We supply builders of welding cells, who bolt an arm to their own steel bed and wire it to their own cabinet. Their customers are small fabrication shops that weld frames, brackets and pipework and can't find enough welders. They need a six-axis robot arm for MIG/MAG welding that arrives with torch, wire feed and spool holder fitted. Lines near the torch mustn't catch on work or fixtures. A cell builder must be able to change any motor on site.

The beds have four M16 threads on a 276 mm square. Cell builders stock one air-cooled torch: body 28 mm across, cable 22 mm, rear plug 44 mm, front union 27.5 mm. Wire comes on 300 mm spools with a 50 mm bore.

The maker is a mid-sized machinery works with its own turning, milling, gear cutting, grinding, sheet metal, welding, painting and assembly. It buys castings of all kinds, forgings, extrusions, mouldings, heat treatment, plating and electronics nearby.

| Target | Value |
|---|---|
| Reach, upright axis to wrist centre | 1,452 mm |
| Payload at the tool face | 10 kg |
| Speed, three main axes | at least 150°/s |
| Speed, three wrist axes | at least 200°/s |
| Turn about the upright axis | at least 150° each way |
| Torch tilt from straight ahead | at least 110° down, 90° up |
| Gap that forearm and wrist must enter | 230 mm |
| Repeatability | ±0.1 mm |
| Mass, without wire | at most 200 kg |
| Motors | 200 V, 5.6 kW in all |
| Welding current | 350 A at 60% duty |
| Protection | IP54 |
| Cost to make, torch and feeder included | at most 6,000 dollars |
| Volume | 2,000 a year |

---

**What 10 kg asks of each axis**

The payload is 100 N at the tool face. I put that face 105 mm from the wrist centre, so it asks 10.5 N m of the wrist's bending axis. At full stretch it hangs 1.39 m from the shoulder and asks 139 N m there. The arm's own links ask more than that. My estimate for the shoulder is 506 N m in all, still to be tested. The upright axis lifts nothing, but it swings about 70 kg m² with the arm stretched.

The reach is 170 mm out to the shoulder, 615 mm to the elbow, then 170 up and 645 forward to the wrist. The last two make 667 mm, and the sum is 1,452 mm.

**The torch cable goes through the arm**

With a solid forearm, the cable would run outside. Even bent on a 100 mm radius, its loop stands some 200 mm off the forearm, and the two can't enter a 230 mm gap together. So the cable runs through the elbow, between the two beams of a forked forearm, and out through a hollow flange. The 44 mm plug passes a 50 mm bore in the elbow, and the 27.5 mm union passes the 44 mm flange. The fork is 202 mm wide over its covers. The price is hollow gearing at axes 4 and 6.

**Three strong drives, two sizes of motor**

Axes 1 and 2 each have the same type of 2 kW, 6.4 N m motor, which saves a part number. At axis 2 it drives a 101:1 cycloidal reducer: 6.4 × 101 at 80% efficiency is 517 N m, and I count on 515. That is barely above the 506 needed, though the peak of 1,550 N m leaves room to accelerate.

Axis 1 gets 32.54:1 in a hollow reducer and 78/24 in a gear pair, 105.8:1 together. Its 490 N m accelerates 70 kg m² at 7 rad/s², so 150°/s takes about 0.4 s.

Axis 3 has a 1 kW motor and 107.7:1, for 245 N m. The payload asks 77 N m, and about 12 kg of forearm and wrist adds some 53.

**Iron up to the elbow, aluminium beyond**

An aluminium lower arm with the same walls would weigh about 8 kg in place of an estimated 22, and take 40 N m off axis 2. It would also bend more than twice as far. Thickening it would give back much of the saving, in a dearer metal. The cost aim decides: base, turret and lower arm are ductile iron. Elbow, forearm and wrist are cast A356, because their weight hangs furthest out.

At 2,000 a year all six are sand cast. That gives hollow shapes without welding and straightening. It asks for draft, cores that can be held, and about 3 mm of stock on most machined faces. Four thin covers are die cast in A380, with 2.5 and 3 mm walls. Brackets and plates are laser-cut mild steel.

**Axis 4 turns round a 50 mm bore**

A guide tube of 58 mm turns with the forearm and carries the torch cable right through the elbow, clear of the belt. No catalogue strain wave unit with that way fits the elbow's collar, so the supplier builds one round a size 40 gear set, 50:1. A 400 W motor beside it drives through a 2:1 belt. I allow 2.5 N m at the reducer's input: 0.72 gives the rated 36 N m, and the rest is for seals and grease.

**Wrist motors over the cable**

Motors behind the elbow would need two more concentric tubes. With 3 mm walls and 2 mm gaps these widen the 58 mm tube to 78, and reducer 4 with it. Instead, two 100 W motors lie crosswise in the forearm, above the cable. At 0.64 kg each they add only about 5 N m at axis 3.

One belt runs down each beam. Axis 5 has 40/32 in the belt and 80:1 in a strain wave unit, 100:1 together, for 21 N m. The payload takes 10.5 and the wrist's own weight about 2.5, so a full load, torch included, may have its centre some 80 mm beyond the tool face. Axis 6 has belt, bevel pair and spur pair, 40.5:1 together, for 11 N m.

**Little play at the wire tip**

The torch neck is bent, so the wire leaves about 95 mm off axis 6, and gear play shows in the seam. Setting the spur pair's centre distance by hand would cost time and drift with wear. I split the large gear: a loose second gear is turned on to the pinion's other flank by three springs. At 31 N each on a 29 mm radius they hold 2.7 N m. The shimmed bevels leave 0.8 arcminutes, or 0.02 mm at the wire.

**Lines through the upright axis**

A motor in line with axis 1 would be simpler, but the lines would go round outside. Outside a 368 mm turret, 300° of travel takes up 0.96 m of loose cable where spatter falls. So the motor stands beside the axis, and a fixed, acetal-lined tube of 50 mm bore rises through the reducer. Loom, welding cable and gas hose fill 40% of it. They lie in bows on the base's floor plate and twist over their free length.

The welding cable is four loose 16 mm² silicone cores. 350 A at 60% duty heats like 270 A, so they carry 4.2 A/mm². From the turret, the loom runs through the hollow lower arm; the welding cable and hose are clamped to its outside. The wrist motors' cables coil round the guide tube in a drum, so axis 4 bends them and doesn't twist them.

**The wire is live back to the spool**

A feeder beside the spool would have to push wire through the whole arm. I put it on the elbow, where its 5.5 kg also balances the forearm a little. Feeder, spool and wire hose are insulated from the arm, and a laminate disc with screw cups isolates the torch from the flange.

**Building and opening it**

1. Reducer 1 and its gear go into the turret. Turret and base are joined in a turn-over stand, because those screws enter from below.
2. Reducer 2, motor 2 and the lower arm follow, then the elbow, built on a bench.
3. The forearm goes on, then the benched wrist, the guide tube with its cables, and the wrist motors and belts.
4. Looms, covers, feeder, terminals, torch, its guard and the spool holder come last.

With covers and plugs off, each motor comes out by four screws with its gear or pulley on the shaft. Motor 4 also needs the feeder, the guide tube with its cables and the cable drum off, and motor 6 the large pulley of its belt. Notches in both links of every joint take a 4 mm blade for zeroing.

**Against the brief**

- Reach: met, 1,452 mm.
- Payload: to be tested. Axis 2 has only 2% in hand over an estimated load, so it is measured first. If it asks more, the arm must get lighter or the ratio rise, to 120:1 at most for 150°/s.
- Main axes: met. Axis 3 is the slowest: 3,000 rpm through 107.7:1 gives 167°/s.
- Wrist axes: not yet shown. Axis 5 is the slowest, at 240°/s, but even 200 asks 3,333 rpm of motors 4 and 5, rated for 3,000. Their speed curves must confirm it; if they don't, both ratios must fall from 100:1 to 90:1.
- Turn: met, 167° each way.
- Tilt: met by the joint, 130° down and 105° up. Right down, the torch cable bends on an estimated 63 mm. Its maker has yet to allow that; if not, its bow must grow.
- Gap: met, 202 mm.
- Mass: to be tested. The estimate is 180 kg.
- Motors: met, 200 V and 2 × 2 + 1 + 0.4 + 2 × 0.1 = 5.6 kW.
- Bed, torch and spool: met in size, with holes on 276 mm, a 28 mm clamp and a 50 mm hub. The buyer must still tell us the stocked cable's length.
- Lines near the torch: not yet met. The plug of the torch's collision switch stands about 12 mm outside the flange, where a fixture could hook it or its leads. So a guard milled from phenolic laminate covers them; it stands 17 mm out, but its ends slope at 45°. Two sunk screws hold it on the torch mount's cap, and it comes off before the torch does. The shunt strap past the switch bows to 38 mm off the axis and needs a cover too. Neck and flange guard the torch cable, but it lies open under the forearm's arch between them. A removable strip must close the arch as far as the wrist's swing and the cable's bow allow. How low the cable bows, and how near the torch mount swings to it, has still to be worked out over the whole tilt. Guard, strap cover and strip are then to be tested among fixtures. The model that follows has no strap cover, no strip and not the change at axis 3 that is named below, and it can't be released before all three are in.
- Motor changes on site: met, with a hoist. Motors 2 and 3 take their brakes with them and the arm would fall, so the service manual demands a taut sling round the forearm, close to the elbow, before either comes out. The shoulder's 506 N m at 0.88 m, or the elbow's 130 at 0.22 m, pull on it with under 600 N, about a third of what lifting the whole arm takes.
- Repeatability, welding current and IP54: to be tested. Axis 1's gear pair alone has 0.11 mm of play at full reach, so the play of all axes must first be added up. The louvred feeder needs an IP54 rating or a closed case.
- Cost at 2,000 a year: not costed. Iron castings, the shared motor and sheet steel brackets serve it, but quotes and hours must be summed against 6,000 dollars before release.

These weak spots remain, and all but the last are still open:

- At the ends of travel the welding cable and the wrist cables' coil flex on about three quarters of their usual radius, and the loom at axis 3 on under half. All three are wear parts. Loom and coil also carry 200 V and the motors' earth, so under half isn't good enough at axis 3: the loom's loop there must grow, or that axis turn less, until it keeps its usual radius. The loop's length and its room beside the arm, or the axis's new limits and stops, have still to be worked out. The other two need wider bends or their makers' leave for these, and a flex test must set when they are replaced.
- The torch cable has 695 mm for the 689 that a straight wrist needs, and axes 4 and 6 can twist it by 400°. Unless it bears that, their travel must shrink.
- Reducer 4 is made to order; its price and supply at 2,000 a year must be agreed.
- A full-speed crash bends axis 1's stop pin, and at axis 3 destroys the pad and dents its stops. Whether they still halt the loaded arm must be worked out; if not, they must be thickened.
- The hollow flange has no room for the ISO 9409-1 recess, so it has its own screw pattern.

design.py (build123d, millimetres) builds the pieces and their assembly, and ends with product, the parts list, where each made piece names the folder of its shop programs. Its other words: bodies: what moves as one, the first standing still; joins: how the copies of a body hold; joints: a tree, each at 0 in the pose drawn; holds_by: the pair that keeps a setting, or hand, or load; couples: gears, screws, belts and cables; cables: drawn only; order: each copy with the way it comes from, and how far; show: about six seconds of the product at work; stands: false if it is held, hung or bolted down; mounted: what a wall, door or bench holds; part_of: the larger machine; yearly: how many are made in a year; spec: the ratings, loads, sizes and flows of such a product; drives: what moves each axis; tools: tool points with their payload; harnesses: wires and cables with their ends, holds and runs, cut to length. Part 1 of 5:

FILE: design.py
"""Six-axis hollow-wrist MIG/MAG welding robot, 1,452 mm reach, 10 kg payload."""

import math
from collections import defaultdict, namedtuple
from functools import cache

from build123d import *


# ---------------------------------------------------------------- axes
SHOULDER_OUT, SHOULDER_UP = 170, 440
ARM_LENGTH = 615
ELBOW_UP = 170
FOREARM_LENGTH = 645
FLANGE_OUT = 105
TURRET_TURN, WRIST_TILT, TORCH_TURN = 4, 11, -6

STOCK, GATE_STOCK = 3, 6  # left on the castings' machined faces, and where the runner is cut off
LEAD_IN = 0.5
SQUEEZED = 0.8  # the fitted height of an O-ring or gasket, as a share of its free one
PLAY = 0.04  # taken off a spigot that is located in a bore
EASE = 0.06  # added to the milled seat of a bought reducer, whose spigot comes to size
TIGHT = 0.02  # the interference of a large bearing on its journal (m5); small ones take a share of it
FLOAT = 0.02  # the play of a support bearing in its seat (H7), so that it follows the reducer's main bearing
END_FLOAT = 1  # the room beyond its outer ring, so that no summed tolerance loads its balls
NOTCH = 4  # an axis is at its zero when a gauge blade of this thickness enters the notches of both links
PITCH = {3: 0.5, 4: 0.7, 5: 0.8, 6: 1, 8: 1.25, 10: 1.5, 12: 1.75, 16: 2}  # ISO 261 coarse
CLEAR = {3: 3.4, 4: 4.5, 5: 5.5, 6: 6.6, 8: 9, 10: 11, 16: 18}  # ISO 273
HEAD = {3: 5.5, 4: 7, 5: 8.5, 6: 10, 8: 13, 10: 16, 16: 24}  # ISO 4762
KEY = {3: 2.5, 4: 3, 5: 4, 6: 5, 8: 6, 10: 8, 16: 14}
WAYS = {"+X": (1, 0, 0), "-X": (-1, 0, 0), "+Y": (0, 1, 0), "-Y": (0, -1, 0), "+Z": (0, 0, 1), "-Z": (0, 0, -1)}
ADD, CUT, KEEP = Mode.ADD, Mode.SUBTRACT, Mode.INTERSECT


# ---------------------------------------------------------------- sketches and features
def facing(at, way):
    """The plane through a point that looks along a way."""
    return Plane(origin=at, x_dir=(0, 1, 0) if way[1] == "X" else (1, 0, 0), z_dir=WAYS[way])


def across(axis, at):
    """A sketch plane square to an axis: it shows y and z, x and z, or x and y."""
    return {"X": Plane.YZ.offset(at), "Y": Plane.XZ.offset(-at), "Z": Plane.XY.offset(at)}[axis]


def spots(axis, at, points):
    return [tuple(across(axis, at).from_local_coords(p)) for p in points]


def polar(r, angle, u=0, v=0):
    return u + r * math.cos(math.radians(angle)), v + r * math.sin(math.radians(angle))


def circle_of(d, count, start=0, u=0, v=0):
    return [polar(d / 2, start + 360 * k / count, u, v) for k in range(count)]


def grid(us, vs):
    return [(u, v) for u in us for v in vs]


def box(u0, u1, v0, v1, r=0):
    """The corner circles of a rounded rectangle."""
    return [(u0 + r, v0 + r, r), (u1 - r, v0 + r, r), (u1 - r, v1 - r, r), (u0 + r, v1 - r, r)]


def corners(points):
    """The circles that round a counter-clockwise polygon of (u, v, radius)."""
    circles = []
    for before, here, after in zip(points[-1:] + points[:-1], points, points[1:] + points[:1]):
        a, b = ((Vector(*p[:2]) - Vector(*here[:2])).normalized() for p in (before, after))
        centre = Vector(*here[:2]) + (a + b) * (here[2] / a.cross(b).length)
        circles.append((centre.X, centre.Y, math.copysign(here[2], -a.cross(b).Z)))
    return circles


def bearings(circles):
    """For each circle of an outline, the angle at which the tangent to the next one leaves it."""
    return [math.degrees(math.atan2(b[1] - a[1], b[0] - a[0]) - math.acos((a[2] - b[2]) / math.dist(a[:2], b[:2]))) for a, b in zip(circles, circles[1:] + circles[:1])]


def outline(plane, circles, inset=0):
    """A sketch of arcs and tangents, counter-clockwise round circles (u, v, radius); a negative radius is a hollow."""
    circles = [(u, v, r - inset) for u, v, r in circles]
    angles = bearings(circles)
    with BuildSketch(plane, mode=Mode.PRIVATE) as sketch:
        with BuildLine():
            for k, (u, v, r) in enumerate(circles):
                nu, nv, nr = circles[(k + 1) % len(circles)]
                turn = (angles[k] - angles[k - 1]) % 360 - 360 * (r < 0)
                if abs(r) > 1e-6:
                    ThreePointArc(polar(r, angles[k - 1], u, v), polar(r, angles[k - 1] + turn / 2, u, v), polar(r, angles[k], u, v))
                Line(polar(r, angles[k], u, v), polar(nr, angles[k], nu, nv))
        make_face()
    return sketch.sketch


def prism(axis, start, end, circles, mode=ADD, inset=0, taper=0):
    way = Vector(WAYS["+" + axis]) * math.copysign(1, end - start)
    return extrude(outline(across(axis, start), circles, inset), abs(end - start), dir=way, taper=taper, mode=mode)


def rod(axis, start, end, d, points=((0, 0),), mode=ADD):
    with Locations(*[facing(p, "+" + axis) for p in spots(axis, (start + end) / 2, points)]):
        Cylinder(d / 2, abs(end - start), mode=mode)


def spun(profile, plane=Plane.XY, mode=ADD):
    """Revolves (radius, height) points about a plane's normal."""
    with BuildSketch(Plane(plane.origin, plane.x_dir, -plane.y_dir), mode=Mode.PRIVATE) as sketch:
        with BuildLine():
            Polyline(*profile, close=True)
        make_face()
    return revolve(sketch.sketch.faces(), Axis(plane.origin, plane.z_dir), mode=mode)


def sector(x0, x1, radii, start, angle, z=0):
    """A part of a ring about an axis along x; its angles count from +y toward +z."""
    plane = Plane((0, 0, z), (1, 0, 0), (0, *polar(1, start + 90)))
    revolve(outline(plane, box(x0, x1, *radii, 2)).faces(), Axis((0, 0, z), (1, 0, 0)), angle)


def lying(edges, axis, at):
    """The edges that lie in a plane square to an axis."""
    return [e for e in edges if all(abs(getattr(e @ t, axis) - at) < 1e-3 for t in (0, 0.4, 1))]


def creases(part, hollow=True, where=lambda p: True):
    """The sharp inside (or outside) edges of a body, which a fillet blends."""
    sides, found = defaultdict(list), []
    for face in part.faces():
        for edge in face.edges():
            sides[edge].append(face)
    for edge, faces in sides.items():
        p = edge @ 0.5
        if len(faces) == 2 and where(p):
            a, b = (f.normal_at(p) for f in faces)
            if a.get_angle(b) > 8 and part.solid().is_inside(p + (a - b).normalized() * 0.2) == hollow:
                found.append(edge)
    return found


# A round piece: it starts at z0; outside and bore are steps of (diameter, z at which the step ends).
Round = namedtuple("Round", "z0 outside bore edge", defaults=((), LEAD_IN))


def contour(z0, steps, edge, side):
    """(radius, z) along an outside (side 1) or a bore (side -1), with its sharp edges chamfered."""
    points, z = [], z0
    for k, (d, end) in enumerate(steps):
        rises = [side * (d - steps[j][0]) / 2 if 0 <= j < len(steps) else 9 for j in (k - 1, k + 1)]
        a, b = (edge if rise > 1.5 * edge and d else 0 for rise in rises)
        points += [(d / 2 - side * a, z), (d / 2, z + a), (d / 2, end - b), (d / 2 - side * b, end)]
        z = end
    return list(dict.fromkeys(points))


def turned(shape, plane=Plane.XY, mode=ADD):
    bore = shape.bore or [(0, shape.outside[-1][1])]
    spun(contour(shape.z0, shape.outside, shape.edge, 1) + contour(shape.z0, bore, shape.edge, -1)[::-1], plane, mode)


# A machined feature: its tool comes from `way`, and its mouths lie at `points` on the level `at` of that axis.
Cut = namedtuple("Cut", "kind name way at points size depth more")


def faced(name, way, at, u0, u1, v0, v1, stock=STOCK):
    """An open face at that level."""
    return Cut("face", name, way, at, [((u0 + u1) / 2, (v0 + v1) / 2)], (u1 - u0, v1 - v0), stock, {})


def pocket(name, way, at, u0, u1, v0, v1, r, depth):
    return Cut("pocket", name, way, at, [((u0 + u1) / 2, (v0 + v1) / 2)], (u1 - u0, v1 - v0, r), depth, {})


def bored(name, way, at, d, depth, centre=(0, 0), fit=False, lead=0, cored=True):
    """A round step. fit: an H7 seat, whose lead-in lies `lead` under the mouth."""
    return Cut("bore", name, way, at, [centre], d, depth, {"fit": fit, "lead": lead, "cored": cored})


def ring_groove(way, at, spigot, cord=2, centre=(0, 0)):
    """A step round a spigot, in which the flange squeezes an O-ring by a fifth; the ring fills 72% of it."""
    return bored("O-ring groove", way, at, spigot + 2.7 * cord, SQUEEZED * cord, centre, cored=False)


def ring_recess(way, at, bore, centre=(0, 0)):
    """A recess in a face, whose wall holds an O-ring of 2 mm cord against the grease."""
    return bored("O-ring recess", way, at, bore + 4, 2 * SQUEEZED, centre, cored=False)


def drilled(name, way, at, points, d, depth, flat=False, ream=False):
    return Cut("ream" if ream else "flat" if flat else "drill", name, way, at, points, d, depth, {})


def tapped(name, way, at, points, m, depth):
    return Cut("tap", name, way, at, points, m, depth, {})


def grease_way(name, way, at, spot, m, reach):
    """A drilled way into a gear room, tapped at its mouth for a plug or nipple."""
    return Cut("tap", name, way, at, [spot], m, 1.5 * m, {"reach": reach})


def zero_notch(way, at, floor, mouth, depth=6):
    return Cut("notch", "zeroing notch", way, at, [floor, mouth], NOTCH, depth, {})


def drill_point(d):
    return d / 2 * math.tan(math.radians(20))


def pilot_hole(cut):
    """Diameter and depth of the hole that is drilled before a tap or reamer."""
    if cut.kind == "tap":
        return round(cut.size - PITCH[cut.size] + 0.01, 1), cut.more.get("reach", cut.depth + 2 * PITCH[cut.size])
    return round(cut.size - 0.2, 1), cut.depth + 1


def machine(cuts):
    """Takes machined features out of the piece that is being built."""
    for cut in cuts:
        axis, sign, deep = cut.way[1], int(cut.way[0] + "1"), cut.depth
        if cut.kind in ("face", "pocket"):
            (u, v), (w, h, *r) = cut.points[0], cut.size
            prism(axis, cut.at, cut.at + sign * (deep + 1 if cut.kind == "face" else -deep), box(u - w / 2, u + w / 2, v - h / 2, v + h / 2, *r), CUT)
            continue
        r = cut.size / 2
        if cut.kind == "notch":
            prism(axis, cut.at, cut.at - sign * deep, [(*p, r) for p in cut.points], CUT)
            continue
        profile = [(0, 0), (r, 0), (r, -deep), (0, -deep)]
        if cut.kind == "drill":
            profile[-1] = (0, -deep - drill_point(cut.size))
        elif cut.kind in ("tap", "ream"):
            d, down = pilot_hole(cut)
            profile[-1:] = [(d / 2, -deep), (d / 2, -down), (0, -down - drill_point(d))]
        elif cut.more.get("fit"):
            lead = cut.more["lead"]
            profile[1:2] = [(r, 0), (r, -lead)] * bool(lead) + [(r + LEAD_IN, -lead), (r, -lead - LEAD_IN)]
        tool = spun(profile, mode=Mode.PRIVATE)
        with Locations(*[cut.more.get("turn", Location()) * facing(p, cut.way).location for p in spots(axis, cut.at, cut.points)]):
            add(tool, mode=CUT)


# ---------------------------------------------------------------- base (origin: axis 1 on the floor)
FOOT, FOOT_THICK, FOOT_PITCH = 320, 22, 276
DRUM_D, DRUM_TOP, DRUM_WALL = 314, 132, 8
DECK_UNDER, DECK_SEAT = 66, 85
BOX_HALF, BOX_BACK, BOX_TOP = 97, 280, 116
HATCH_Y = 230
FOOT_HOLES = grid((-FOOT_PITCH / 2, FOOT_PITCH / 2), (-FOOT_PITCH / 2, FOOT_PITCH / 2))
R1_CARRIER_D, R1_SPIGOT_D, R1_FLANGE_D = 150, 182, 222
R1_CARRIER_SCREWS, R1_CASE_SCREWS = circle_of(122, 9, 10), circle_of(204, 8, 22.5)
TUBE_D, TUBE_SCREWS = 60, circle_of(76, 4, 45)
TERMINAL_SCREWS = grid((-86, 86), (12, 58, 102))
HATCH_SCREWS = grid((-77, 77), (HATCH_Y - 28, HATCH_Y + 28))
STOP1_R, STOP1_HALF, STOP1_TOP = 128, 11, 120
R1_DOWEL, ZERO1 = polar(61, 150), ((0, 180), (0, 192))
CARRIER1_RING, CARRIER_RING = 70, 40
FOOT_DOWELS = [(-105, 140), (105, -140)]
FLOOR_SEAT, FLOOR_DEEP, FLOOR_SCREWS = (-150, 150, -150, 144, 108), 6, circle_of(308, 4, 45)  # the plate on which the lines' bows lie in the drum
CLIP_PITCH = 44
BAR_ENDS, SADDLE_ENDS = (-CLIP_PITCH / 2, CLIP_PITCH / 2), (-27, 27)
BULKHEAD_Y, BULKHEAD_WALL, ENTRY_Z, ENTRY_THICK = 150, 10, 37, 17  # the wall that shuts the terminal box off from the open drum
ENTRY_SCREWS = grid((-56, 56), (ENTRY_Z - 13, ENTRY_Z + 13))
TRUNK_D, LOOM_D, WELD_CABLE_D, HOSE_D = 24, 20, 19, 8
ENTRY_WAYS = [(-22, TRUNK_D), (34, WELD_CABLE_D), (7, HOSE_D)]
DRAIN1 = grease_way("grease outlet 1", "+X", DRUM_D / 2 - 2, (-10, DECK_SEAT - 9), 12, 126)
BASE_JIG_CUTS = [DRAIN1, tapped("entry frame screws", "+Y", BULKHEAD_Y, ENTRY_SCREWS, 5, BULKHEAD_WALL + 2)]
BASE_CUTS = [
    faced("foot", "-Z", 0, -165, 165, -165, BOX_BACK + 8),
    pocket("front relief", "-Z", 0, -62, 62, -FOOT / 2 - 24, 7 - FOOT / 2, 9, 4),
    tapped("floor plate screws", "-Z", FLOOR_DEEP, FLOOR_SCREWS, 4, 8),
    bored("deck underside", "-Z", DECK_UNDER - STOCK, 164, STOCK, cored=False),
    ring_groove("-Z", DECK_UNDER, TUBE_D),
    drilled("anchor holes", "-Z", 0, FOOT_HOLES, CLEAR[16], FOOT_THICK + 2),
    drilled("dowel holes", "-Z", 0, FOOT_DOWELS, 10, 12, ream=True),
    tapped("tube screws", "-Z", DECK_UNDER, TUBE_SCREWS, 5, 10),
    faced("drum rim", "+Z", DRUM_TOP, -160, 160, -160, 160),
    bored("carrier seat", "+Z", DECK_SEAT + 7, R1_CARRIER_D + EASE, 7, fit=True),
    bored("tube seat", "+Z", DECK_SEAT, TUBE_D, 22),
    ring_recess("+Z", DECK_SEAT, CARRIER1_RING),
    bored("grease sump", "+Z", DECK_SEAT, TUBE_D + 6, 14, cored=False),
    drilled("carrier dowel", "+Z", DECK_SEAT, [R1_DOWEL], 8, 10, ream=True),
    zero_notch("+Z", DRUM_TOP, *ZERO1),
    drilled("carrier screws", "+Z", DECK_SEAT, R1_CARRIER_SCREWS, CLEAR[10], 24),
    pocket("hatch face", "+Z", BOX_TOP + STOCK, -108, 108, HATCH_Y - 42, BOX_BACK + 16, 11, STOCK),
    drilled("anchor spot faces", "+Z", FOOT_THICK + 2, FOOT_HOLES, 32, 4, flat=True),
    tapped("hatch screws", "+Z", BOX_TOP, HATCH_SCREWS, 4, 12),
    faced("terminal face", "+Y", BOX_BACK, -102, 102, -5, BOX_TOP + 5, GATE_STOCK),
    tapped("terminal screws", "+Y", BOX_BACK, TERMINAL_SCREWS, 5, 10),
]


@cache
def base_skin():
    with BuildPart() as skin:
        drum = spun([(0, -STOCK), (DRUM_D / 2 - 1, -STOCK), (DRUM_D / 2 - 4, DRUM_TOP + STOCK), (0, DRUM_TOP + STOCK)], Plane.XY.rotated((0, 0, 90)))
        prism("Z", -STOCK, BOX_TOP + STOCK, box(-BOX_HALF - 2, BOX_HALF + 2, 60, BOX_BACK + GATE_STOCK, 5), taper=1.5)
        fillet(creases(skin.part), 6)
        prism("Z", BOX_TOP, DRUM_TOP, box(-10, 10, 144, 184, 4), taper=2)  # zeroing block
        with BuildPart() as foot:
            add(drum)
            rod("Z", -STOCK, FOOT_THICK, 1.5 * FOOT)
            fillet(creases(foot.part), 9)
            prism("Z", -STOCK, 2 * FOOT_THICK, box(-FOOT / 2, FOOT / 2, -FOOT / 2, FOOT / 2, 8), KEEP, taper=1.5)
    return skin.part


@cache
def base_rooms():
    inside = DRUM_D - 2 * DRUM_WALL - 6
    with BuildPart() as under:
        rod("Z", -30, DECK_UNDER + 4, inside)
        fillet(lying(under.edges(), "Z", DECK_UNDER + 4), 8)
        rod("Z", DECK_UNDER - STOCK, DRUM_TOP, 160, mode=CUT)
        prism("Y", 100, BULKHEAD_Y - BULKHEAD_WALL, box(-66, 66, -STOCK, DECK_UNDER - 6, 8))
        prism("Y", 158, BOX_BACK - 14, box(-BOX_HALF + 8, BOX_HALF - 8, 7, BOX_TOP - 9, 8))
        prism("Y", 200, BOX_BACK + 30, box(-78, 78, 10, BOX_TOP - 10, 6))
        prism("Z", 90, BOX_TOP + 25, box(-69, 69, HATCH_Y - 32, HATCH_Y + 32, 5))
        prism("Y", BULKHEAD_Y - BULKHEAD_WALL, BULKHEAD_Y, box(-90, 90, -STOCK, DECK_UNDER + 5), CUT)
        prism("Z", -STOCK, FLOOR_DEEP, box(*FLOOR_SEAT))
        prism("Y", BULKHEAD_Y, 170, box(-80, 80, 7, DECK_UNDER, 8))
        prism("Y", 130, 160, box(-42, 46, ENTRY_Z - 18, ENTRY_Z + 18, 8))
        rod("X", 70, DRUM_D / 2, 22, DRAIN1.points, CUT)
    with BuildPart() as over:
        rod("Z", DECK_SEAT - 3, DRUM_TOP + 30, inside)
        fillet(lying(over.edges(), "Z", DECK_SEAT - 3), 8)
        rod("Z", 0, DECK_SEAT + 7, R1_CARRIER_D + 18, mode=CUT)
        prism("Z", 0, STOP1_TOP, box(-STOP1_HALF, STOP1_HALF, STOP1_R - 14, DRUM_D / 2, 4), CUT)  # the stop lug of axis 1
        rod("X", 70, DRUM_D / 2, 22, DRAIN1.points, CUT)
    return [under.part, over.part]


def make_base():
    with BuildPart() as base:
        add(base_skin())
        add(base_rooms(), mode=CUT)
        machine(BASE_CUTS + BASE_JIG_CUTS)
    return base.part


# ---------------------------------------------------------------- turret (origin: axis 1 on the floor)
SKIRT_D, SKIRT_UNDER, SKIRT_TOP = 368, 135, 157
BOWL_WALL, BOWL_FLOOR, BOWL_RIM = 7, 147, 250
CHEEK_R, CHEEK_OUT, CHEEK_IN = 113, -115, -55
SHOULDER = (-SHOULDER_OUT, SHOULDER_UP)
LEDGE_TOP = 320
# The bowl at each height: its left and right side, the x and y of its left corner, then the y of its front wall at each x of BOWL_STATIONS.
BOWL_STATIONS = (-122, CHEEK_IN, 10, 80, 135)
BOWL_BACK, BOWL_GIRTH = 180, [0, 95, 205, 300, 380, 455, 520, 600, 690, 800, 890, 985, 1075, 1165]
CHEEK_CHIN, CHEEK_NOSE = -SHOULDER_OUT - math.sqrt(CHEEK_R**2 - 60**2), -SHOULDER_OUT - CHEEK_R
BOWL_ROWS = [
    (140, -163, 164, (-150, -66), (-110, -154, -163, -143, -95)),
    (200, -165, 169, (-157, -88), (-134, -166, -173, -150, -101)),
    (260, -170, 175, (-168, -130), (-178, -194, -189, -161, -110)),
    (320, -176, 178, (-176, -180), (-226, -230, -215, -174, -118)),
    (380, -180, 180, (-180, -214), (CHEEK_CHIN, CHEEK_CHIN, -243, -186, -124)),
    (440, -182, 180, (-182, -226), (CHEEK_NOSE, CHEEK_NOSE, -256, -192, -128)),
    (500, -182, 180, (-182, -214), (CHEEK_CHIN, CHEEK_CHIN, -243, -186, -124)),
]
SPUR_MODULE, PINION_TEETH, CENTRE_TEETH = 2, 24, 78
MOTOR1_Y, MOTOR1_PAD = SPUR_MODULE * (PINION_TEETH + CENTRE_TEETH) / 2, 210
GEAR_ROOF, CASE_ROOF, TUBE_BOSS, POST_SEAT = 177, 188, 207, 215
TURRET_BAR_Y, RIB_BACK = -45, -44
TRUNK_BAR = (-102, RIB_BACK + 12, 285)  # it holds the loom clear of the cheek's lower edge
TRUNK_BAR_SCREWS = [(TRUNK_BAR[0] + end, TRUNK_BAR[2]) for end in BAR_ENDS]
POSTS = grid(BAR_ENDS, [TURRET_BAR_Y])
CROWN_CLAMP, CROWN_STAND = (-80, 20), 100  # it carries the welding cable and the gas hose over axis 1, apart from the loom
CROWN_POSTS = [(CROWN_CLAMP[0], CROWN_CLAMP[1] + end) for end in SADDLE_ENDS]
R2_SEAT, MOTOR2_PAD = -83, -51
R2_CARRIER_D, R2_SPIGOT_D, R2_FLANGE_D = 140, 160, 189
R2_CASE_SCREWS = circle_of(174, 16, 11.25)
R2_CARRIER_SCREWS = [polar(56, group + step) for group in (90, 210, 330) for step in (-33, -11, 11, 33)]
# The arm's flank comes down flat on a wedge about 2 degrees beyond each limit. high: at the wedge's front and back.
# The front one takes an overrun at full speed and reach (290 J with the fall) in 8 degrees; iron would meet iron 3 degrees later.
Buffer = namedtuple("Buffer", "at wide long high holes")
FRONT_BUFFER = Buffer((-154, -241), 38, 56, (31, 21.8), grid([0], (-14, 14)))
REAR_BUFFER = Buffer((-144, -72), 46, 46, (31, 40), grid((-12, 12), [0]))
BUFFER_FOOT, BUFFER_SCREWS = 4, [(b.at[0] + x, b.at[1] + y) for b in (FRONT_BUFFER, REAR_BUFFER) for x, y in b.holes]
# The ledge's nose at each height: its sides, its front and the radius of its corners. Its lip leaves the buffer room to bulge.
NOSE_ROWS = [(205, -150, -104, -122, 20), (255, -170, -112, -195, 22), (300, -183, -120, -268, 22), (318, -186, -122, -284, 22), (340, -186, -122, -286, 22)]
NOSE_LIP, NOSE_ROOT, BUFFER_BULGE = 330, -180, 4
LIFTING_POINTS = [(158, -35, 258), (-156, -28, LEDGE_TOP), (-95, 130, 254)]  # for three M12 eye bolts (DIN 580) with the arm leaning back
REEL_PAD, REEL_SCREWS = 185, grid((-45, 25), (184, 230))
PORT_PAD, PORT_Y, PORT_Z = -171, 5, 206
PORT_SCREWS = grid((PORT_Y - 53, PORT_Y + 53), (PORT_Z - 24, PORT_Z + 24))
GREASE1, GREASE2 = [(74, 0)], grease_way("grease inlet 2", "+Y", CHEEK_R - SHOULDER_OUT, (CHEEK_IN - 7.5, SHOULDER_UP + 33), 8, 72)
STOP1_BORE, STOP1_SCREWS = 32, grid(BAR_ENDS, [-STOP1_R])
ZERO2 = (0, 134), (0, 146)
TURRET_CUTS = [
    faced("underside", "-Z", SKIRT_UNDER, -192, 192, -192, 192, GATE_STOCK),
    bored("reducer 1 seat", "-Z", SKIRT_UNDER, R1_SPIGOT_D + EASE, 19, fit=True),
    bored("gear room", "-Z", SKIRT_UNDER + 19, 168, GEAR_ROOF - SKIRT_UNDER - 19),
    bored("bearing seat", "-Z", GEAR_ROOF, 90 + FLOAT, 10 + END_FLOAT, fit=True),
    bored("seal seat", "-Z", GEAR_ROOF + 10 + END_FLOAT, 80, 10 - END_FLOAT, fit=True),
    bored("tube way", "-Z", GEAR_ROOF + 20, TUBE_D + 4, 18),
    tapped("reducer 1 screws", "-Z", SKIRT_UNDER, R1_CASE_SCREWS, 8, 20),
    bored("stop pin seat", "-Z", SKIRT_UNDER, STOP1_BORE, CASE_ROOF - SKIRT_UNDER + 1, (0, -STOP1_R)),
    zero_notch("-Z", SKIRT_UNDER, *ZERO1),
    pocket("motor 1 pad", "+Z", MOTOR1_PAD + STOCK, -68, 68, MOTOR1_Y - 68, MOTOR1_Y + 68, 22, STOCK),
    bored("motor 1 seat", "+Z", MOTOR1_PAD, 110, 6, (0, MOTOR1_Y), fit=True, lead=2 * SQUEEZED),
    ring_groove("+Z", MOTOR1_PAD, 110, centre=(0, MOTOR1_Y)),
    bored("pinion room", "+Z", MOTOR1_PAD - 6, 58, 47, (0, MOTOR1_Y)),
    tapped("motor 1 screws", "+Z", MOTOR1_PAD, circle_of(145, 4, 45, 0, MOTOR1_Y), 8, 16),
    tapped("grease inlet 1", "+Z", CASE_ROOF, GREASE1, 8, 14),
    drilled("post seats", "+Z", POST_SEAT + STOCK, POSTS + CROWN_POSTS, 20, STOCK, flat=True),
    tapped("clamp posts", "+Z", POST_SEAT, CROWN_POSTS, 5, 9),
    tapped("posts", "+Z", POST_SEAT, POSTS, 8, 12),
    bored("cheek face", "-X", CHEEK_OUT - STOCK, 2 * CHEEK_R + 2, STOCK, SHOULDER, cored=False),
    bored("reducer 2 room", "-X", CHEEK_OUT, R2_FLANGE_D + 3, R2_SEAT - CHEEK_OUT, SHOULDER),
    bored("reducer 2 seat", "-X", R2_SEAT, R2_SPIGOT_D + EASE, 16, SHOULDER, fit=True),
    tapped("reducer 2 screws", "-X", R2_SEAT, [(y + SHOULDER[0], z + SHOULDER[1]) for y, z in R2_CASE_SCREWS], 8, 17),
    zero_notch("-X", CHEEK_OUT, *[(y + SHOULDER[0], z + SHOULDER[1]) for y, z in ZERO2]),
    pocket("port pad", "-X", PORT_PAD - STOCK, PORT_Y - 70, PORT_Y + 70, PORT_Z - 39, PORT_Z + 44, 11, STOCK),
    tapped("port screws", "-X", PORT_PAD, PORT_SCREWS, 5, 10),
    bored("motor 2 seat", "-X", R2_SEAT + 16, 110, 20, SHOULDER, fit=True),
    Cut("back", "motor 2 pad", "-X", MOTOR2_PAD, [SHOULDER], 166, 4, {"through": 110}),
    Cut("back", "O-ring groove", "-X", MOTOR2_PAD - 2 * SQUEEZED, [SHOULDER], 115.4, 4, {"through": 110}),
]
TURRET_JIG_CUTS = [
    tapped("motor 2 screws", "+X", MOTOR2_PAD, circle_of(145, 4, 45, *SHOULDER), 8, 10),
    GREASE2,
    tapped("tie bar screws", "+Y", TRUNK_BAR[1], TRUNK_BAR_SCREWS, 5, 11),
    tapped("stop pin screws", "+Z", CASE_ROOF, STOP1_SCREWS, 5, 11),
    tapped("reel screws", "+X", REEL_PAD, REEL_SCREWS, 8, 14),
    tapped("buffer screws", "+Z", LEDGE_TOP, BUFFER_SCREWS, 5, 10),
    *[tapped("lifting point", "+Z", z, [(x, y)], 12, 24) for x, y, z in LIFTING_POINTS],
]


def bowl(wall):
    """The turret's leaning wall, lofted through its rows; with a wall, the room inside."""
    sections = []
    for z, left, right, corner, front in BOWL_ROWS:
        points = [Vector(x, y, z) for x, y in ((-85, BOWL_BACK - 25), (-146, 86), (left, -10), corner, *zip(BOWL_STATIONS, front), (right, 0), (147, 86), (85, BOWL_BACK - 25), (0, BOWL_BACK - 3))]
        ways = [(b - a).normalized() for a, b in zip(points[-1:] + points[:-1], points[1:] + points[:1])]
        if z >= LEDGE_TOP:
            ways[4] = ways[5] = (points[5] - points[4]).normalized()
        points = [p + Vector(-w.Y, w.X) * wall for p, w in zip(points, ways)]
        points, ways = points + points[:1], ways + ways[:1]
        sections.append(Wire([Edge.make_spline(points[a : b + 1], [ways[a], ways[b]], parameters=BOWL_GIRTH[a : b + 1], scale=False) for a, b in ((0, 4), (4, 5), (5, 10), (10, 13))]))
    return Solid.make_loft(sections)


def ledge_nose():
    """The bracket that carries the front buffer."""
    with BuildPart(mode=Mode.PRIVATE) as nose:
        loft([outline(across("Z", z), box(left, right, front, front + 2 * r + (z - 200) / 2, r)).face() for z, left, right, front, r in NOSE_ROWS])
        split(bisect_by=Plane((0, NOSE_ROOT, LEDGE_TOP), z_dir=(0, NOSE_LIP - LEDGE_TOP, NOSE_ROOT - NOSE_ROWS[-1][3])), keep=Keep.BOTTOM)
        fillet(nose.faces().sort_by(Axis.Z)[-1].edges(), 4)
        (x, y), a, b = FRONT_BUFFER.at, FRONT_BUFFER.wide / 2 + BUFFER_BULGE, FRONT_BUFFER.long / 2 + BUFFER_BULGE
        prism("Z", LEDGE_TOP, NOSE_LIP + 5, box(x - a, x + a, y - b, -120, 13), CUT)
    return nose.part


@cache
def turret_skin():
    with BuildPart() as skin:
        add(bowl(0))
        rod("Z", SKIRT_UNDER - STOCK, SKIRT_TOP, SKIRT_D + 40)
        fillet(creases(skin.part), 10)
        prism("X", -220, 220, [(-330, 120, 0), (220, 120, 0), (220, BOWL_RIM, 0), (50, BOWL_RIM + 90, -90), (*SHOULDER, CHEEK_R), (-330, SHOULDER_UP + CHEEK_R, 0)], KEEP)
        prism("Y", -340, 220, corners([(-220, 120, 0), (220, 120, 0), (220, BOWL_RIM + 3, 0), (134, BOWL_RIM + 3, 70), (14, 374, 300), (CHEEK_IN, 486, 0), (CHEEK_IN, 565, 0), (CHEEK_OUT, 565, 0), (CHEEK_OUT, LEDGE_TOP, 0), (-220, LEDGE_TOP, 0)]), KEEP)
        fillet([e for e in lying(skin.edges(), "Z", LEDGE_TOP) if (e @ 0.5).X < CHEEK_OUT - 1 and e.geom_type != GeomType.LINE], 7)
        with BuildPart():  # the cheek's crown
            rod("X", CHEEK_OUT, CHEEK_IN, 2 * CHEEK_R, [SHOULDER])
            prism("X", -130, 0, box(-300, 0, 300, BOWL_ROWS[-1][0]), CUT)
        spun([(SKIRT_D / 2, 120), (220, 120), (220, 175), (SKIRT_D / 2 - 3, 175), (SKIRT_D / 2 - 3, SKIRT_TOP + 1), (SKIRT_D / 2, SKIRT_TOP - 3)], mode=CUT)
        add(ledge_nose())
        rod("X", CHEEK_OUT - STOCK, CHEEK_OUT + 1, 2 * CHEEK_R - 8, [SHOULDER])
        rod("X", CHEEK_IN - 5, MOTOR2_PAD + STOCK - 0.5, 163, [SHOULDER])
        prism("X", CHEEK_OUT, CHEEK_OUT + 20, box(-SHOULDER_OUT - 15, -SHOULDER_OUT + 15, SHOULDER_UP + 100, SHOULDER_UP + 140, 4))  # zeroing block
        prism("X", 140, REEL_PAD, box(-58, 40, 170, 244, 10))
        rod("Y", GREASE2.at - 20, GREASE2.at, 14, GREASE2.points)
        for x, y, z in LIFTING_POINTS:
            rod("Z", z - 36, z, 30, [(x, y)])
        prism("X", PORT_PAD - STOCK, -135, box(PORT_Y - 63, PORT_Y + 63, PORT_Z - 35, PORT_Z + 38, 8))
    return skin.part


@cache
def turret_rooms():
    with BuildPart() as room:
        add(bowl(BOWL_WALL))
        prism("Y", -340, 220, corners([(-220, BOWL_FLOOR, 0), (220, BOWL_FLOOR, 0), (220, 560, 0), (CHEEK_IN + 1, 560, 0), (CHEEK_IN + 1, LEDGE_TOP + 14, 0), (CHEEK_OUT + 16, LEDGE_TOP + 14, 12), (CHEEK_OUT + 16, LEDGE_TOP - 14, 0), (-220, LEDGE_TOP - 14, 0)]), KEEP)
        prism("Z", 140, 340, box(-190, CHEEK_IN - 2, RIB_BACK - 12, RIB_BACK, 5), CUT)  # rib behind the cheek
        prism("X", -141, -131, [(-240, 140, 0), (-72, 140, 0), (-110, LEDGE_TOP, 0), (-240, LEDGE_TOP, 0)], CUT)  # rib behind the ledge's nose
        rod("Y", RIB_BACK - 2, TRUNK_BAR[1], 13, TRUNK_BAR_SCREWS, CUT)
        for x, y, z in LIFTING_POINTS:
            rod("Z", z - 36, z + 1, 32, [(x, y)], CUT)
        with BuildPart(mode=CUT):  # gear case
            rod("Z", 140, CASE_ROOF, 230)
            fillet(lying(edges(), "Z", CASE_ROOF), 20)
            rod("Z", 140, TUBE_BOSS, 104)
            prism("Z", 140, CASE_ROOF, box(-30, 30, -200, -84, 8))
            rod("Z", 140, POST_SEAT + 2, 18, POSTS + CROWN_POSTS)
            prism("Z", 140, MOTOR1_PAD + STOCK, box(-67, 67, MOTOR1_Y - 67, 200, 22))
        prism("X", 156, 200, box(-54, 37, 130, 243, 10), CUT)
        prism("Z", MOTOR1_PAD + STOCK, 300, box(-72, 72, MOTOR1_Y, 230))
        prism("X", -250, -125, box(PORT_Y - 43, PORT_Y + 43, PORT_Z - 22, PORT_Z + 28, 12))
        rod("X", CHEEK_IN - 5, MOTOR2_PAD + STOCK, 164, [SHOULDER], CUT)
    return [room.part]


def make_turret():
    with BuildPart() as turret:
        add(turret_skin())
        add(turret_rooms(), mode=CUT)
        machine(TURRET_CUTS + TURRET_JIG_CUTS)
    return turret.part


# ---------------------------------------------------------------- lower arm (origin: axis 2, in the plane of axis 1)
HUB2_R, HUB2_IN, HUB2_SEAT, HUB2_SCREWS = 103, CHEEK_OUT - 2, -137, -156
HUB3_R, HUB3_IN, HUB3_SEAT, HUB3_SCREWS = 72, -110, -116, -135
ARM_WALL = 7
# Seen from the front: z, outer face, inner face.
ARM_ROWS = [(-115, -165, -114), (-40, -165, -114), (30, -167, -114), (90, -176, -119), (145, -195, -135), (205, -217, -147), (265, -227, -151), (350, -227, -151), (425, -214, -145), (495, -178, -128), (555, -145, -110), (615, -138, -107), (700, -138, -107)]
ARM_SIDE = [(0, 0, HUB2_R), (1058, 360, -1000), (0, ARM_LENGTH, HUB3_R), (-1058, 360, -1000)]
ARM_SCOOPS = [[(0, 0, 86), (0, 160, 42)], [(0, 480, 34), (0, ARM_LENGTH, 56)]]
CLIP_PAD, CLIP_LEVELS = -230, (248, 415)
LOOM_BARS = [(-176, 152), (-154, 486)]
R3_CARRIER_D, R3_SPIGOT_D, R3_FLANGE_D = 94, 113, 133
R3_CARRIER_SCREWS = [polar(36, group + step) for group in (90, 210, 330) for step in (-28, 0, 28)]
R3_CASE_SCREWS = circle_of(123, 16, 11.25)
R2_DOWEL, R3_DOWEL, ZERO3 = (0, -56), (0, -36), ((0, 71), (0, 84))
STOP3_RADII, DOG_START, DOG_ANGLE, DOG_TIP = (75, 88), -50, 25, -69  # the stop dog of axis 3
DRAINS = [tapped("grease outlet", "-X", level, [(0, z)], 8, 22) for level, z in ((HUB2_SCREWS, 0), (HUB3_SCREWS, ARM_LENGTH))]
ARM_CUTS = [
    bored("shoulder face", "+X", HUB2_IN + GATE_STOCK, 2 * HUB2_R + 30, GATE_STOCK, cored=False),
    bored("case room", "+X", HUB2_IN, R2_SPIGOT_D + 4, 13),
    bored("carrier 2 seat", "+X", HUB2_IN - 13, R2_CARRIER_D + EASE, HUB2_IN - 13 - HUB2_SEAT, fit=True),
    ring_recess("+X", HUB2_SEAT, CARRIER_RING),
    drilled("carrier 2 screws", "+X", HUB2_SEAT, R2_CARRIER_SCREWS, CLEAR[10], 23),
    drilled("carrier 2 dowel", "+X", HUB2_SEAT, [R2_DOWEL], 8, 10, ream=True),
    zero_notch("+X", HUB2_IN, *ZERO2),
    pocket("gate", "+X", HUB3_IN + 20, -26, 26, ARM_LENGTH + 38, ARM_LENGTH + 98, 7, 20),
    bored("elbow face", "+X", HUB3_IN + GATE_STOCK, 2 * HUB3_R + 4, GATE_STOCK, (0, ARM_LENGTH), cored=False),
    bored("carrier 3 seat", "+X", HUB3_IN, R3_CARRIER_D + EASE, HUB3_IN - HUB3_SEAT, (0, ARM_LENGTH), fit=True, cored=False),
    ring_recess("+X", HUB3_SEAT, CARRIER_RING, (0, ARM_LENGTH)),
    drilled("carrier 3 screws", "+X", HUB3_SEAT, [(y, z + ARM_LENGTH) for y, z in R3_CARRIER_SCREWS], CLEAR[8], 23),
    drilled("carrier 3 dowel", "+X", HUB3_SEAT, [(R3_DOWEL[0], R3_DOWEL[1] + ARM_LENGTH)], 8, 10, ream=True),
    zero_notch("+X", HUB3_IN, *[(y, z + ARM_LENGTH) for y, z in ZERO3]),
    bored("shoulder screw face", "-X", HUB2_SCREWS - 5, 136, 5, cored=False),
    bored("elbow screw face", "-X", HUB3_SCREWS - 7, 92, 7, (0, ARM_LENGTH), cored=False),
    *[pocket("clamp pad", "-X", CLIP_PAD - STOCK, -42, 42, z - 14, z + 14, 11, STOCK) for z in CLIP_LEVELS],
    tapped("clamp screws", "-X", CLIP_PAD, grid(SADDLE_ENDS, CLIP_LEVELS), 5, 16),
    *[drilled("tie bar seats", "-X", x - STOCK, grid(BAR_ENDS, [z]), 16, STOCK, flat=True) for x, z in LOOM_BARS],
    *[tapped("tie bar screws", "-X", x, grid(BAR_ENDS, [z]), 5, 11) for x, z in LOOM_BARS],
]


def arm_front(y, outer, inner):
    """The arm seen from the front, between two curves of (x, z)."""
    with BuildSketch(across("Y", y), mode=Mode.PRIVATE) as sketch:
        with BuildLine():
            Spline(*outer)
            Line(outer[-1], inner[-1])
            Spline(*inner[::-1])
            Line(inner[0], outer[0])
        make_face()
    return sketch.sketch.face()


@cache
def arm_skin():
    with BuildPart() as skin:
        extrude(arm_front(120, [(a, z) for z, a, b in ARM_ROWS], [(b, z) for z, a, b in ARM_ROWS]), 240)
        prism("X", -250, -90, ARM_SIDE, KEEP)
        outer, inner = skin.faces().sort_by(SortBy.AREA)[-2:].sort_by(Axis.X)
        fillet(outer.edges() + inner.edges(), 6)
        rod("X", CLIP_PAD - STOCK, -200, 16, grid(SADDLE_ENDS, CLIP_LEVELS))
        prism("X", -145, HUB2_IN - 1, box(-15, 15, 114, 138, 4))  # zeroing blocks
        prism("X", -128, HUB3_IN - 1, box(-10, 10, ARM_LENGTH + 60, ARM_LENGTH + 79, 3))
        sector(-132, DOG_TIP, STOP3_RADII, DOG_START, DOG_ANGLE, ARM_LENGTH)
    return skin.part


@cache
def arm_rooms():
    floor = [(min(b - ARM_WALL - 1, (HUB2_SCREWS if z < 300 else HUB3_SCREWS) - 2), z) for z, a, b in ARM_ROWS]
    with BuildPart() as room:
        prism("X", -260, -100, ARM_SIDE, inset=ARM_WALL + 2)
        prism("Z", 135, 500, box(-300, 0, -120, 120), KEEP)
        extrude(arm_front(120, [(-300, z) for z, a, b in ARM_ROWS], [(a + ARM_WALL + 1, z) for z, a, b in ARM_ROWS]), 240, mode=CUT)
        for scoop in ARM_SCOOPS:
            prism("X", -280, -100, scoop)
        extrude(arm_front(120, floor, [(-60, z) for z, a, b in ARM_ROWS]), 240, mode=CUT)
        for x, z in LOOM_BARS:
            rod("X", x - 2, -100, 13, grid(BAR_ENDS, [z]), CUT)
    return [room.part]


def make_lower_arm():
    with BuildPart() as arm:
        add(arm_skin())
        add(arm_rooms(), mode=CUT)
        machine(ARM_CUTS + DRAINS)
    return arm.part


# ---------------------------------------------------------------- toothed belts
BELT_PITCH, BELT_THICK, PITCH_LINE = 3, 1.2, 0.38  # HTD 3M
Belt = namedtuple("Belt", "teeth driver driven width")
BELT4, BELT5, BELT6 = Belt(123, 40, 80, 9), Belt(188, 32, 40, 6), Belt(240, 16, 54, 6)


def pulley_d(teeth):
    return round(teeth * BELT_PITCH / math.pi - 2 * PITCH_LINE, 2)


def span(belt):
    """The centre distance at which a belt is taut."""
    b = BELT_PITCH * (belt.teeth - (belt.driver + belt.driven) / 2) / 4
    return round(b + math.sqrt(b * b - (pulley_d(belt.driven) - pulley_d(belt.driver)) ** 2 / 8), 1)


# ---------------------------------------------------------------- elbow housing (origin: axis 3, in the plane of axis 1)
R3_SEAT, MOTOR3_PAD = -86, -37
WEB_OUT, WEB_IN, WEB_R = -62, 12, 77
BARREL_D, COLLAR_D, BARREL_FRONT, BARREL_BACK = 144, 137, -180, -62
CASE_SIDE, CASE_FRONT, CASE_UNDER, CASE_TOP, CASE_ROUND = -132, -172, 90, 223, 34
AXIS4 = (0, ELBOW_UP)
HEAD_OUTLINE = [(-56, CASE_UNDER + 50, 50), (*AXIS4, BARREL_D / 2), (-62, CASE_TOP + 30, -30)]
CASE_OUTLINE = corners([(CASE_FRONT, CASE_UNDER, CASE_ROUND), (BARREL_BACK, CASE_UNDER, 22), (BARREL_BACK, CASE_TOP, 22), (CASE_FRONT, CASE_TOP, CASE_ROUND)])
CASE_SCREWS = [(CASE_FRONT + 6, 143), (CASE_FRONT + 6, 177), (-135, CASE_TOP - 6), (-92, CASE_TOP - 6), (BARREL_BACK - 7, 206), (-128, CASE_UNDER + 6)]
R4_BODY_D, R4_OUTPUT_D, R4_INPUT_D = 116, 98, 65
GUIDE_D, GUIDE_BORE, GUIDE_SEAL = 58, 50, (72, 8)
R4_CASE_SCREWS, R4_OUTPUT_SCREWS = circle_of(126, 12, 15), circle_of(80, 6)
R4_DOWEL, ZERO4 = (0, -40), ((0, -70.5), (0, -80))
STOP3_LUGS, LUG_ANGLE = (133, 205), 17
MOTOR4_X, MOTOR4_STAND = -span(BELT4), 15
MOTOR4_SCREWS = grid((MOTOR4_X - 14, MOTOR4_X + 20), (ELBOW_UP - 40, ELBOW_UP + 40))
EAR_ANGLES = (-66, -5, 60, 125)  # the back cover's screws stand in ears, outside the coil drum
BACK_EARS = [*[(*polar(68, a, *AXIS4), 16) for a in EAR_ANGLES], (-72, CASE_TOP + 12, -12)]  # with the hollow down to the case's top: the housing's flange and the cover's rim share them
BACK_SCREWS = [(-88, CASE_UNDER + 7), *[polar(77.5, a, *AXIS4) for a in EAR_ANGLES]]
COIL_POSTS = [polar(52, a) for a in (-110, 0, 110)]
WIRE_HOLE, WIRE_HOLE_D, REAR_WALL = (-48, 113), 28, 10
LOOM_BRIDGE = [(-69, 114, 5), (-98, 130, 5)]
FEEDER_PAD, FEEDER_SCREWS = 84, grid((-46, -4), (32, 64))
LEAD_HOLE, LEAD_HOLE_D, WEB_WALL = (-90, 65), 30, 7

ELBOW_CUTS = [
    bored("reducer 3 face", "-X", R3_SEAT - STOCK, 166, STOCK, cored=False),
    bored("reducer 3 seat", "-X", R3_SEAT, R3_SPIGOT_D + EASE, 32, fit=True),
    bored("motor 3 seat", "-X", R3_SEAT + 32, 95, 20, fit=True),
    tapped("reducer 3 screws", "-X", R3_SEAT, R3_CASE_SCREWS, 5, 17),
    zero_notch("-X", R3_SEAT, *ZERO3),
    faced("side face", "-X", CASE_SIDE, -182, -55, CASE_UNDER - 4, CASE_TOP + 4),
    tapped("side cover screws", "-X", CASE_SIDE, CASE_SCREWS, 4, 10),
    bored("motor 3 room", "+X", WEB_IN + 1, 138, WEB_IN + 1 - MOTOR3_PAD),
    ring_groove("+X", MOTOR3_PAD, 95),
    tapped("motor 3 screws", "+X", MOTOR3_PAD, circle_of(115, 4, 45), 8, 12),
    drilled("lead hole", "+X", WEB_IN + 1, [LEAD_HOLE], LEAD_HOLE_D, WEB_WALL + 2, flat=True),
    faced("barrel face", "-Y", BARREL_FRONT, -74, 74, ELBOW_UP - 74, ELBOW_UP + 74, GATE_STOCK),
    bored("reducer 4 seat", "-Y", BARREL_FRONT, R4_BODY_D + EASE, 40, AXIS4, fit=True),
    tapped("reducer 4 screws", "-Y", BARREL_FRONT, [(x, z + ELBOW_UP) for x, z in R4_CASE_SCREWS], 4, 13),
    zero_notch("-Y", BARREL_FRONT, *[(x, z + ELBOW_UP) for x, z in ZERO4]),
    faced("back face", "+Y", BARREL_BACK, -140, 88, FEEDER_PAD + STOCK + 0.5, 250),
    tapped("motor plate screws", "+Y", BARREL_BACK, MOTOR4_SCREWS, 4, 13),
    tapped("back cover screws", "+Y", BARREL_BACK, BACK_SCREWS, 4, 9),
    tapped("coil drum posts", "+Y", BARREL_BACK, [(x, z + ELBOW_UP) for x, z in COIL_POSTS], 4, REAR_WALL + 2),
    drilled("wire hole", "+Y", BARREL_BACK, [WIRE_HOLE], WIRE_HOLE_D, REAR_WALL + 1, flat=True),
    pocket("feeder pad", "+Z", FEEDER_PAD + STOCK, -76, 26, -6, 88, 11, STOCK),
    tapped("feeder screws", "+Z", FEEDER_PAD, FEEDER_SCREWS, 6, 11),
]
GREASE3 = tapped("grease inlet 3", "-Z", -WEB_R, [(MOTOR3_PAD - 9.5, 0)], 6, 33)


@cache
def elbow_skin():
    with BuildPart() as skin:
        prism("Y", CASE_FRONT, 110, [(-190, CASE_UNDER + 40, 40), *HEAD_OUTLINE, (-190, CASE_TOP - 40, 40)])
        fillet(lying(skin.edges(), "Y", CASE_FRONT), CASE_ROUND)
        rod("Y", BARREL_FRONT - 20, -120, COLLAR_D, [AXIS4])
        fillet(creases(skin.part), 10)
        with BuildPart():
            prism("X", WEB_OUT, WEB_IN, [(0, 0, WEB_R), (62, 160, 12), (-150, 160, 14), (-120, 126, 44)])
            fillet(lying(edges(), "X", WEB_OUT) + lying(edges(), "X", WEB_IN), 9)
        fillet(creases(skin.part), 12)
        rod("X", R3_SEAT - STOCK, WEB_OUT + 10, 146)
        fillet(creases(skin.part, where=lambda p: p.Z < 75 and p.Y > -75), 6)
        prism("Z", FEEDER_PAD + STOCK, 260, box(-260, 100, BARREL_BACK + STOCK, 130), CUT)
        prism("X", CASE_SIDE - STOCK, 100, box(BARREL_FRONT - STOCK, 130, -100, 260), KEEP)
        for start in STOP3_LUGS:
            sector(R3_SEAT + 1, WEB_OUT + 12, (68, STOP3_RADII[1]), start, LUG_ANGLE)
        prism("Y", BARREL_FRONT - STOCK, -148, box(-8, 8, ELBOW_UP - 73, ELBOW_UP - 62, 2))  # zeroing block
        prism("Y", BARREL_BACK - 14, BARREL_BACK + STOCK, [(-56, CASE_UNDER + 16, 16), *BACK_EARS, (-76, CASE_TOP, 0)])
        prism("Z", 200, 245, box(-46, 30, -156, -100, 8))  # pad for a hose holder
    return skin.part


@cache
def elbow_rooms():
    rear = BARREL_BACK - REAR_WALL
    with BuildPart() as room:
        prism("X", CASE_SIDE - 25, -61, [CASE_OUTLINE[0], (rear - 6, CASE_UNDER + 12, 12), (rear - 10, CASE_TOP - 16, 16), CASE_OUTLINE[3]], inset=6)
        rod("X", CASE_SIDE - 5, CASE_SIDE + 14, 12, CASE_SCREWS, CUT)
        rod("Y", -146, rear, BARREL_D - 16, [AXIS4])
        prism("X", -70, -20, box(-146, rear, CASE_UNDER + 7, 205))
        prism("X", WEB_OUT + WEB_WALL, WEB_IN - WEB_WALL, corners([(-80, 18, 6), (-72, 50, 20), (-74, 135, 6), (-140, 135, 6), (-140, 95, 20)]))
        prism("Y", -90, BARREL_BACK + 25, box(MOTOR4_X - 33, MOTOR4_X + 33, ELBOW_UP - 32, ELBOW_UP + 32, 5))
        prism("Y", -90, BARREL_BACK + 25, box(MOTOR4_X - 8, MOTOR4_X + 9, ELBOW_UP - 40, ELBOW_UP, 2))
        rod("Y", -90, BARREL_BACK + 25, 76, [AXIS4])
        prism("X", CASE_SIDE - 5, CASE_SIDE + 6, LOOM_BRIDGE, CUT)
    return [room.part]


def make_elbow_housing():
    with BuildPart() as housing:
        add(elbow_skin())
        add(elbow_rooms(), mode=CUT)
        machine([*ELBOW_CUTS, GREASE3])
    return housing.part


# ---------------------------------------------------------------- the elbow's covers (on its origin)
COVER_WALL, COVER_SEAT, COVER_DRAFT, SKIM = 3, 5, 0.03, 1


def cover_form(way, rim, circles, crown, edge, screws, wall):
    """A cover's drafted outside up to its crown, notched down to the seats of its screws; with a wall, the room in it."""
    axis, sign = way[1], int(way[0] + "1")
    with BuildPart(mode=Mode.PRIVATE) as form:
        loft([outline(across(axis, rim + sign * h), circles, wall + h * COVER_DRAFT).face() for h in (-SKIM, 80)], ruled=True)
        split(bisect_by=crown.offset(-wall), keep=Keep.BOTTOM)
        fillet(form.faces().sort_by(Axis(crown.origin, crown.z_dir))[-1].edges(), edge - wall)
        border, floor = outline(Plane.XY, circles).wire(), -2 * SKIM if wall else COVER_SEAT
        for u, v in screws:
            out = (border.closest_points(Vector(u, v))[0] - Vector(u, v)).normalized() * 15
            notch = [(u, v, 4.3 + wall), (u + out.X, v + out.Y, 4.3 + wall)]
            loft([outline(across(axis, rim + sign * (floor + h)), notch, -h * COVER_DRAFT).face() for h in (0, 84)], ruled=True, mode=CUT)
    return form.part


def cover_cuts(inward, rim, circles, screws):
    size = outline(Plane.XY, circles, -4).bounding_box()
    return [faced("rim", inward, rim, *map(round, (size.min.X, size.max.X, size.min.Y, size.max.Y)), SKIM), drilled("screw holes", inward, rim, screws, CLEAR[4], COVER_SEAT + 1)]


SIDE_OUTLINE = [CASE_OUTLINE[0], (-92, CASE_UNDER - 30, -30), (-52, 98, 21), (BARREL_BACK + 40, 154, -40), *CASE_OUTLINE[2:]]
SIDE_COVER_DEEP, SIDE_COVER_SLOPE = 20, 7
SIDE_CROWN = Plane((CASE_SIDE - SIDE_COVER_DEEP, 0, CASE_TOP), z_dir=Vector(-1, 0, 0).rotate(Axis.Y, SIDE_COVER_SLOPE))
SPOUT_TIP, SPOUT_WAY, SPOUT_BORE = Vector(-151, -43, 92), Vector(-2, 7, -5).normalized(), 26
EDGE_GUARD, LOOM_TIE = 1, Vector(CASE_SIDE - LOOM_D / 2 - 0.3, -88, 124)
FOAM_ON_HOUSING, FOAM_ON_COVER = 3.5, 2.5  # how far each squeezes the loom seal
SIDE_COVER_CUTS = cover_cuts("+X", CASE_SIDE, SIDE_OUTLINE, CASE_SCREWS)


def spout(inset=0, mode=ADD):
    """The notch through which the loom enters."""
    mouth = Plane(SPOUT_TIP + SPOUT_WAY * 25, Vector(1, 0, 0) - SPOUT_WAY * SPOUT_WAY.X, SPOUT_WAY)
    extrude(outline(mouth, [(0, 0, SPOUT_BORE / 2), (50, 0, SPOUT_BORE / 2 + 2)], inset), 35, dir=-SPOUT_WAY, mode=mode)


@cache
def side_cover_form(wall, notched=True):
    with BuildPart() as form:
        add(cover_form("-X", CASE_SIDE, SIDE_OUTLINE, SIDE_CROWN, 19, CASE_SCREWS, wall))
        if wall and notched:
            spout()
    return form.part


def make_edge_guard():
    with BuildPart() as guard:  # its lips on the wall's two faces are left off
        spout()
        spout(EDGE_GUARD, CUT)
        add(side_cover_form(0), mode=KEEP)
        add(side_cover_form(COVER_WALL, False), mode=CUT)
        split(bisect_by=across("X", CASE_SIDE), keep=Keep.BOTTOM)
    return guard.part


def make_loom_seal():
    """The slit foam sleeve that shuts the spout round the loom, at its free size: cover and housing squeeze it by about a sixth."""
    with BuildPart() as seal:
        prism("X", CASE_SIDE - 50, CASE_SIDE, [(-90, 70, 0), (-20, 70, 0), (-20, 154, 0), (-62, 154, 0)])
        add(side_cover_form(COVER_WALL - FOAM_ON_COVER, False), mode=KEEP)
        extrude(seal.faces().sort_by(Axis.X)[-1], FOAM_ON_HOUSING)
        with Locations(Plane(SPOUT_TIP, z_dir=LOOM_TIE - SPOUT_TIP)):
            Cylinder(LOOM_D / 2, 120, mode=CUT)
    return seal.part


def make_elbow_side_cover():
    with BuildPart() as cover:
        add(side_cover_form(0))
        add(side_cover_form(COVER_WALL), mode=CUT)
        machine(SIDE_COVER_CUTS)
    return cover.part


BACK_COVER_FACE, SEAL_BOSS = 13, 20.5
BACK_OUTLINE = [(CASE_SIDE + 14, 130, 14), (-92, CASE_UNDER + 16, 14), *BACK_EARS, (CASE_SIDE + 14, CASE_TOP - 14, 14)]
ARM_RELIEF = Plane((-108, -2, 152), z_dir=(-7, 9, -5))
BACK_LEAD, BACK_LEAD_D = (CASE_SIDE + 1.3, -20, 194), 24
BACK_COVER_CUTS = [
    *cover_cuts("-Y", BARREL_BACK, BACK_OUTLINE, BACK_SCREWS),
    bored("seal seat", "+Y", SEAL_BOSS, *GUIDE_SEAL, AXIS4, fit=True, cored=False),
    bored("tube way", "+Y", SEAL_BOSS - GUIDE_SEAL[1], GUIDE_D + 2, COVER_WALL, AXIS4, cored=False),
    drilled("lead hole", "-X", CASE_SIDE, [BACK_LEAD[1:]], BACK_LEAD_D, 8),
]


@cache
def back_cover_form(wall):
    with BuildPart() as form:
        add(cover_form("+Y", BARREL_BACK, BACK_OUTLINE, facing((0, BACK_COVER_FACE, 0), "+Y"), 9, BACK_SCREWS, wall))
        split(bisect_by=ARM_RELIEF.offset(-wall), keep=Keep.BOTTOM)
        if not wall:
            r = GUIDE_SEAL[0] / 2
            spun([(r - 1, BACK_COVER_FACE), (r + 4, BACK_COVER_FACE), (r + 3.5, SEAL_BOSS), (r - 0.5, SEAL_BOSS)], facing((0, 0, ELBOW_UP), "+Y"))
    return form.part


def make_elbow_back_cover():
    with BuildPart() as cover:
        add(back_cover_form(0))
        add(back_cover_form(COVER_WALL), mode=CUT)
        machine(BACK_COVER_CUTS)
    return cover.part


# ---------------------------------------------------------------- forearm (origin: the wrist's centre; +y toward the elbow)
ROOT_FACE = FOREARM_LENGTH + BARREL_FRONT - 12
ROOT_D, ROOT_INSIDE, NECK_D, THROAT_R = 132, ROOT_FACE - 14, 110, 61
BEAM_OUT, BEAM_IN, TIP_R = 78, 64, 54
MOTOR_WALL, MOTOR_PAD = 51, 59
BEAM_SIDE = [(0, 0, TIP_R), (232, -132, -150), (338, 18, 24), (316, 74, 40), (232, -32, 148)]
BEAM_SCREWS = [polar(48, 188), (30, 57), (112, 80), (196, 104), (292, 108), (342, 1), (236, 25), (140, 0), (48, -32)]
MOTOR_UP = 72
MOTOR5_AT, MOTOR6_AT = ((round(math.sqrt(span(belt) ** 2 - MOTOR_UP**2), 1), MOTOR_UP) for belt in (BELT5, BELT6))
R5_BODY_D, R5_FLANGE_D, R5_OUTPUT_D, R5_SEAT, R5_BOSS = 70, 84, 60, -63, -50
R5_CASE_SCREWS, R5_OUTPUT_SCREWS = circle_of(77, 8, 22.5), [polar(25, side + step) for side in (0, 180) for step in (-35, 0, 35)]
R5_DOWEL, ZERO5 = (0, 25), ((0, -56), (0, -64))
THROAT_TOP, MOTOR_FLOOR, FLOOR_HOLE, FLOOR_HOLE_D = 44, 49, (0, 260), 22
GUIDE_SCREW = Cut("tap", "guide tube screw", "-X", -ROOT_D / 2, [(ROOT_INSIDE + 5.5, 0)], 5, (ROOT_D - GUIDE_D) / 2 + 2, {"turn": Rot(0, 30, 0)})
FOREARM_JIG_CUTS = [drilled("wire hole", "-Z", THROAT_TOP, [FLOOR_HOLE], FLOOR_HOLE_D, MOTOR_FLOOR - THROAT_TOP + 1), GUIDE_SCREW]


def plate_screws(centre):
    return grid((centre[0] - 29, centre[0] + 29), (centre[1] - 12, centre[1] + 12))
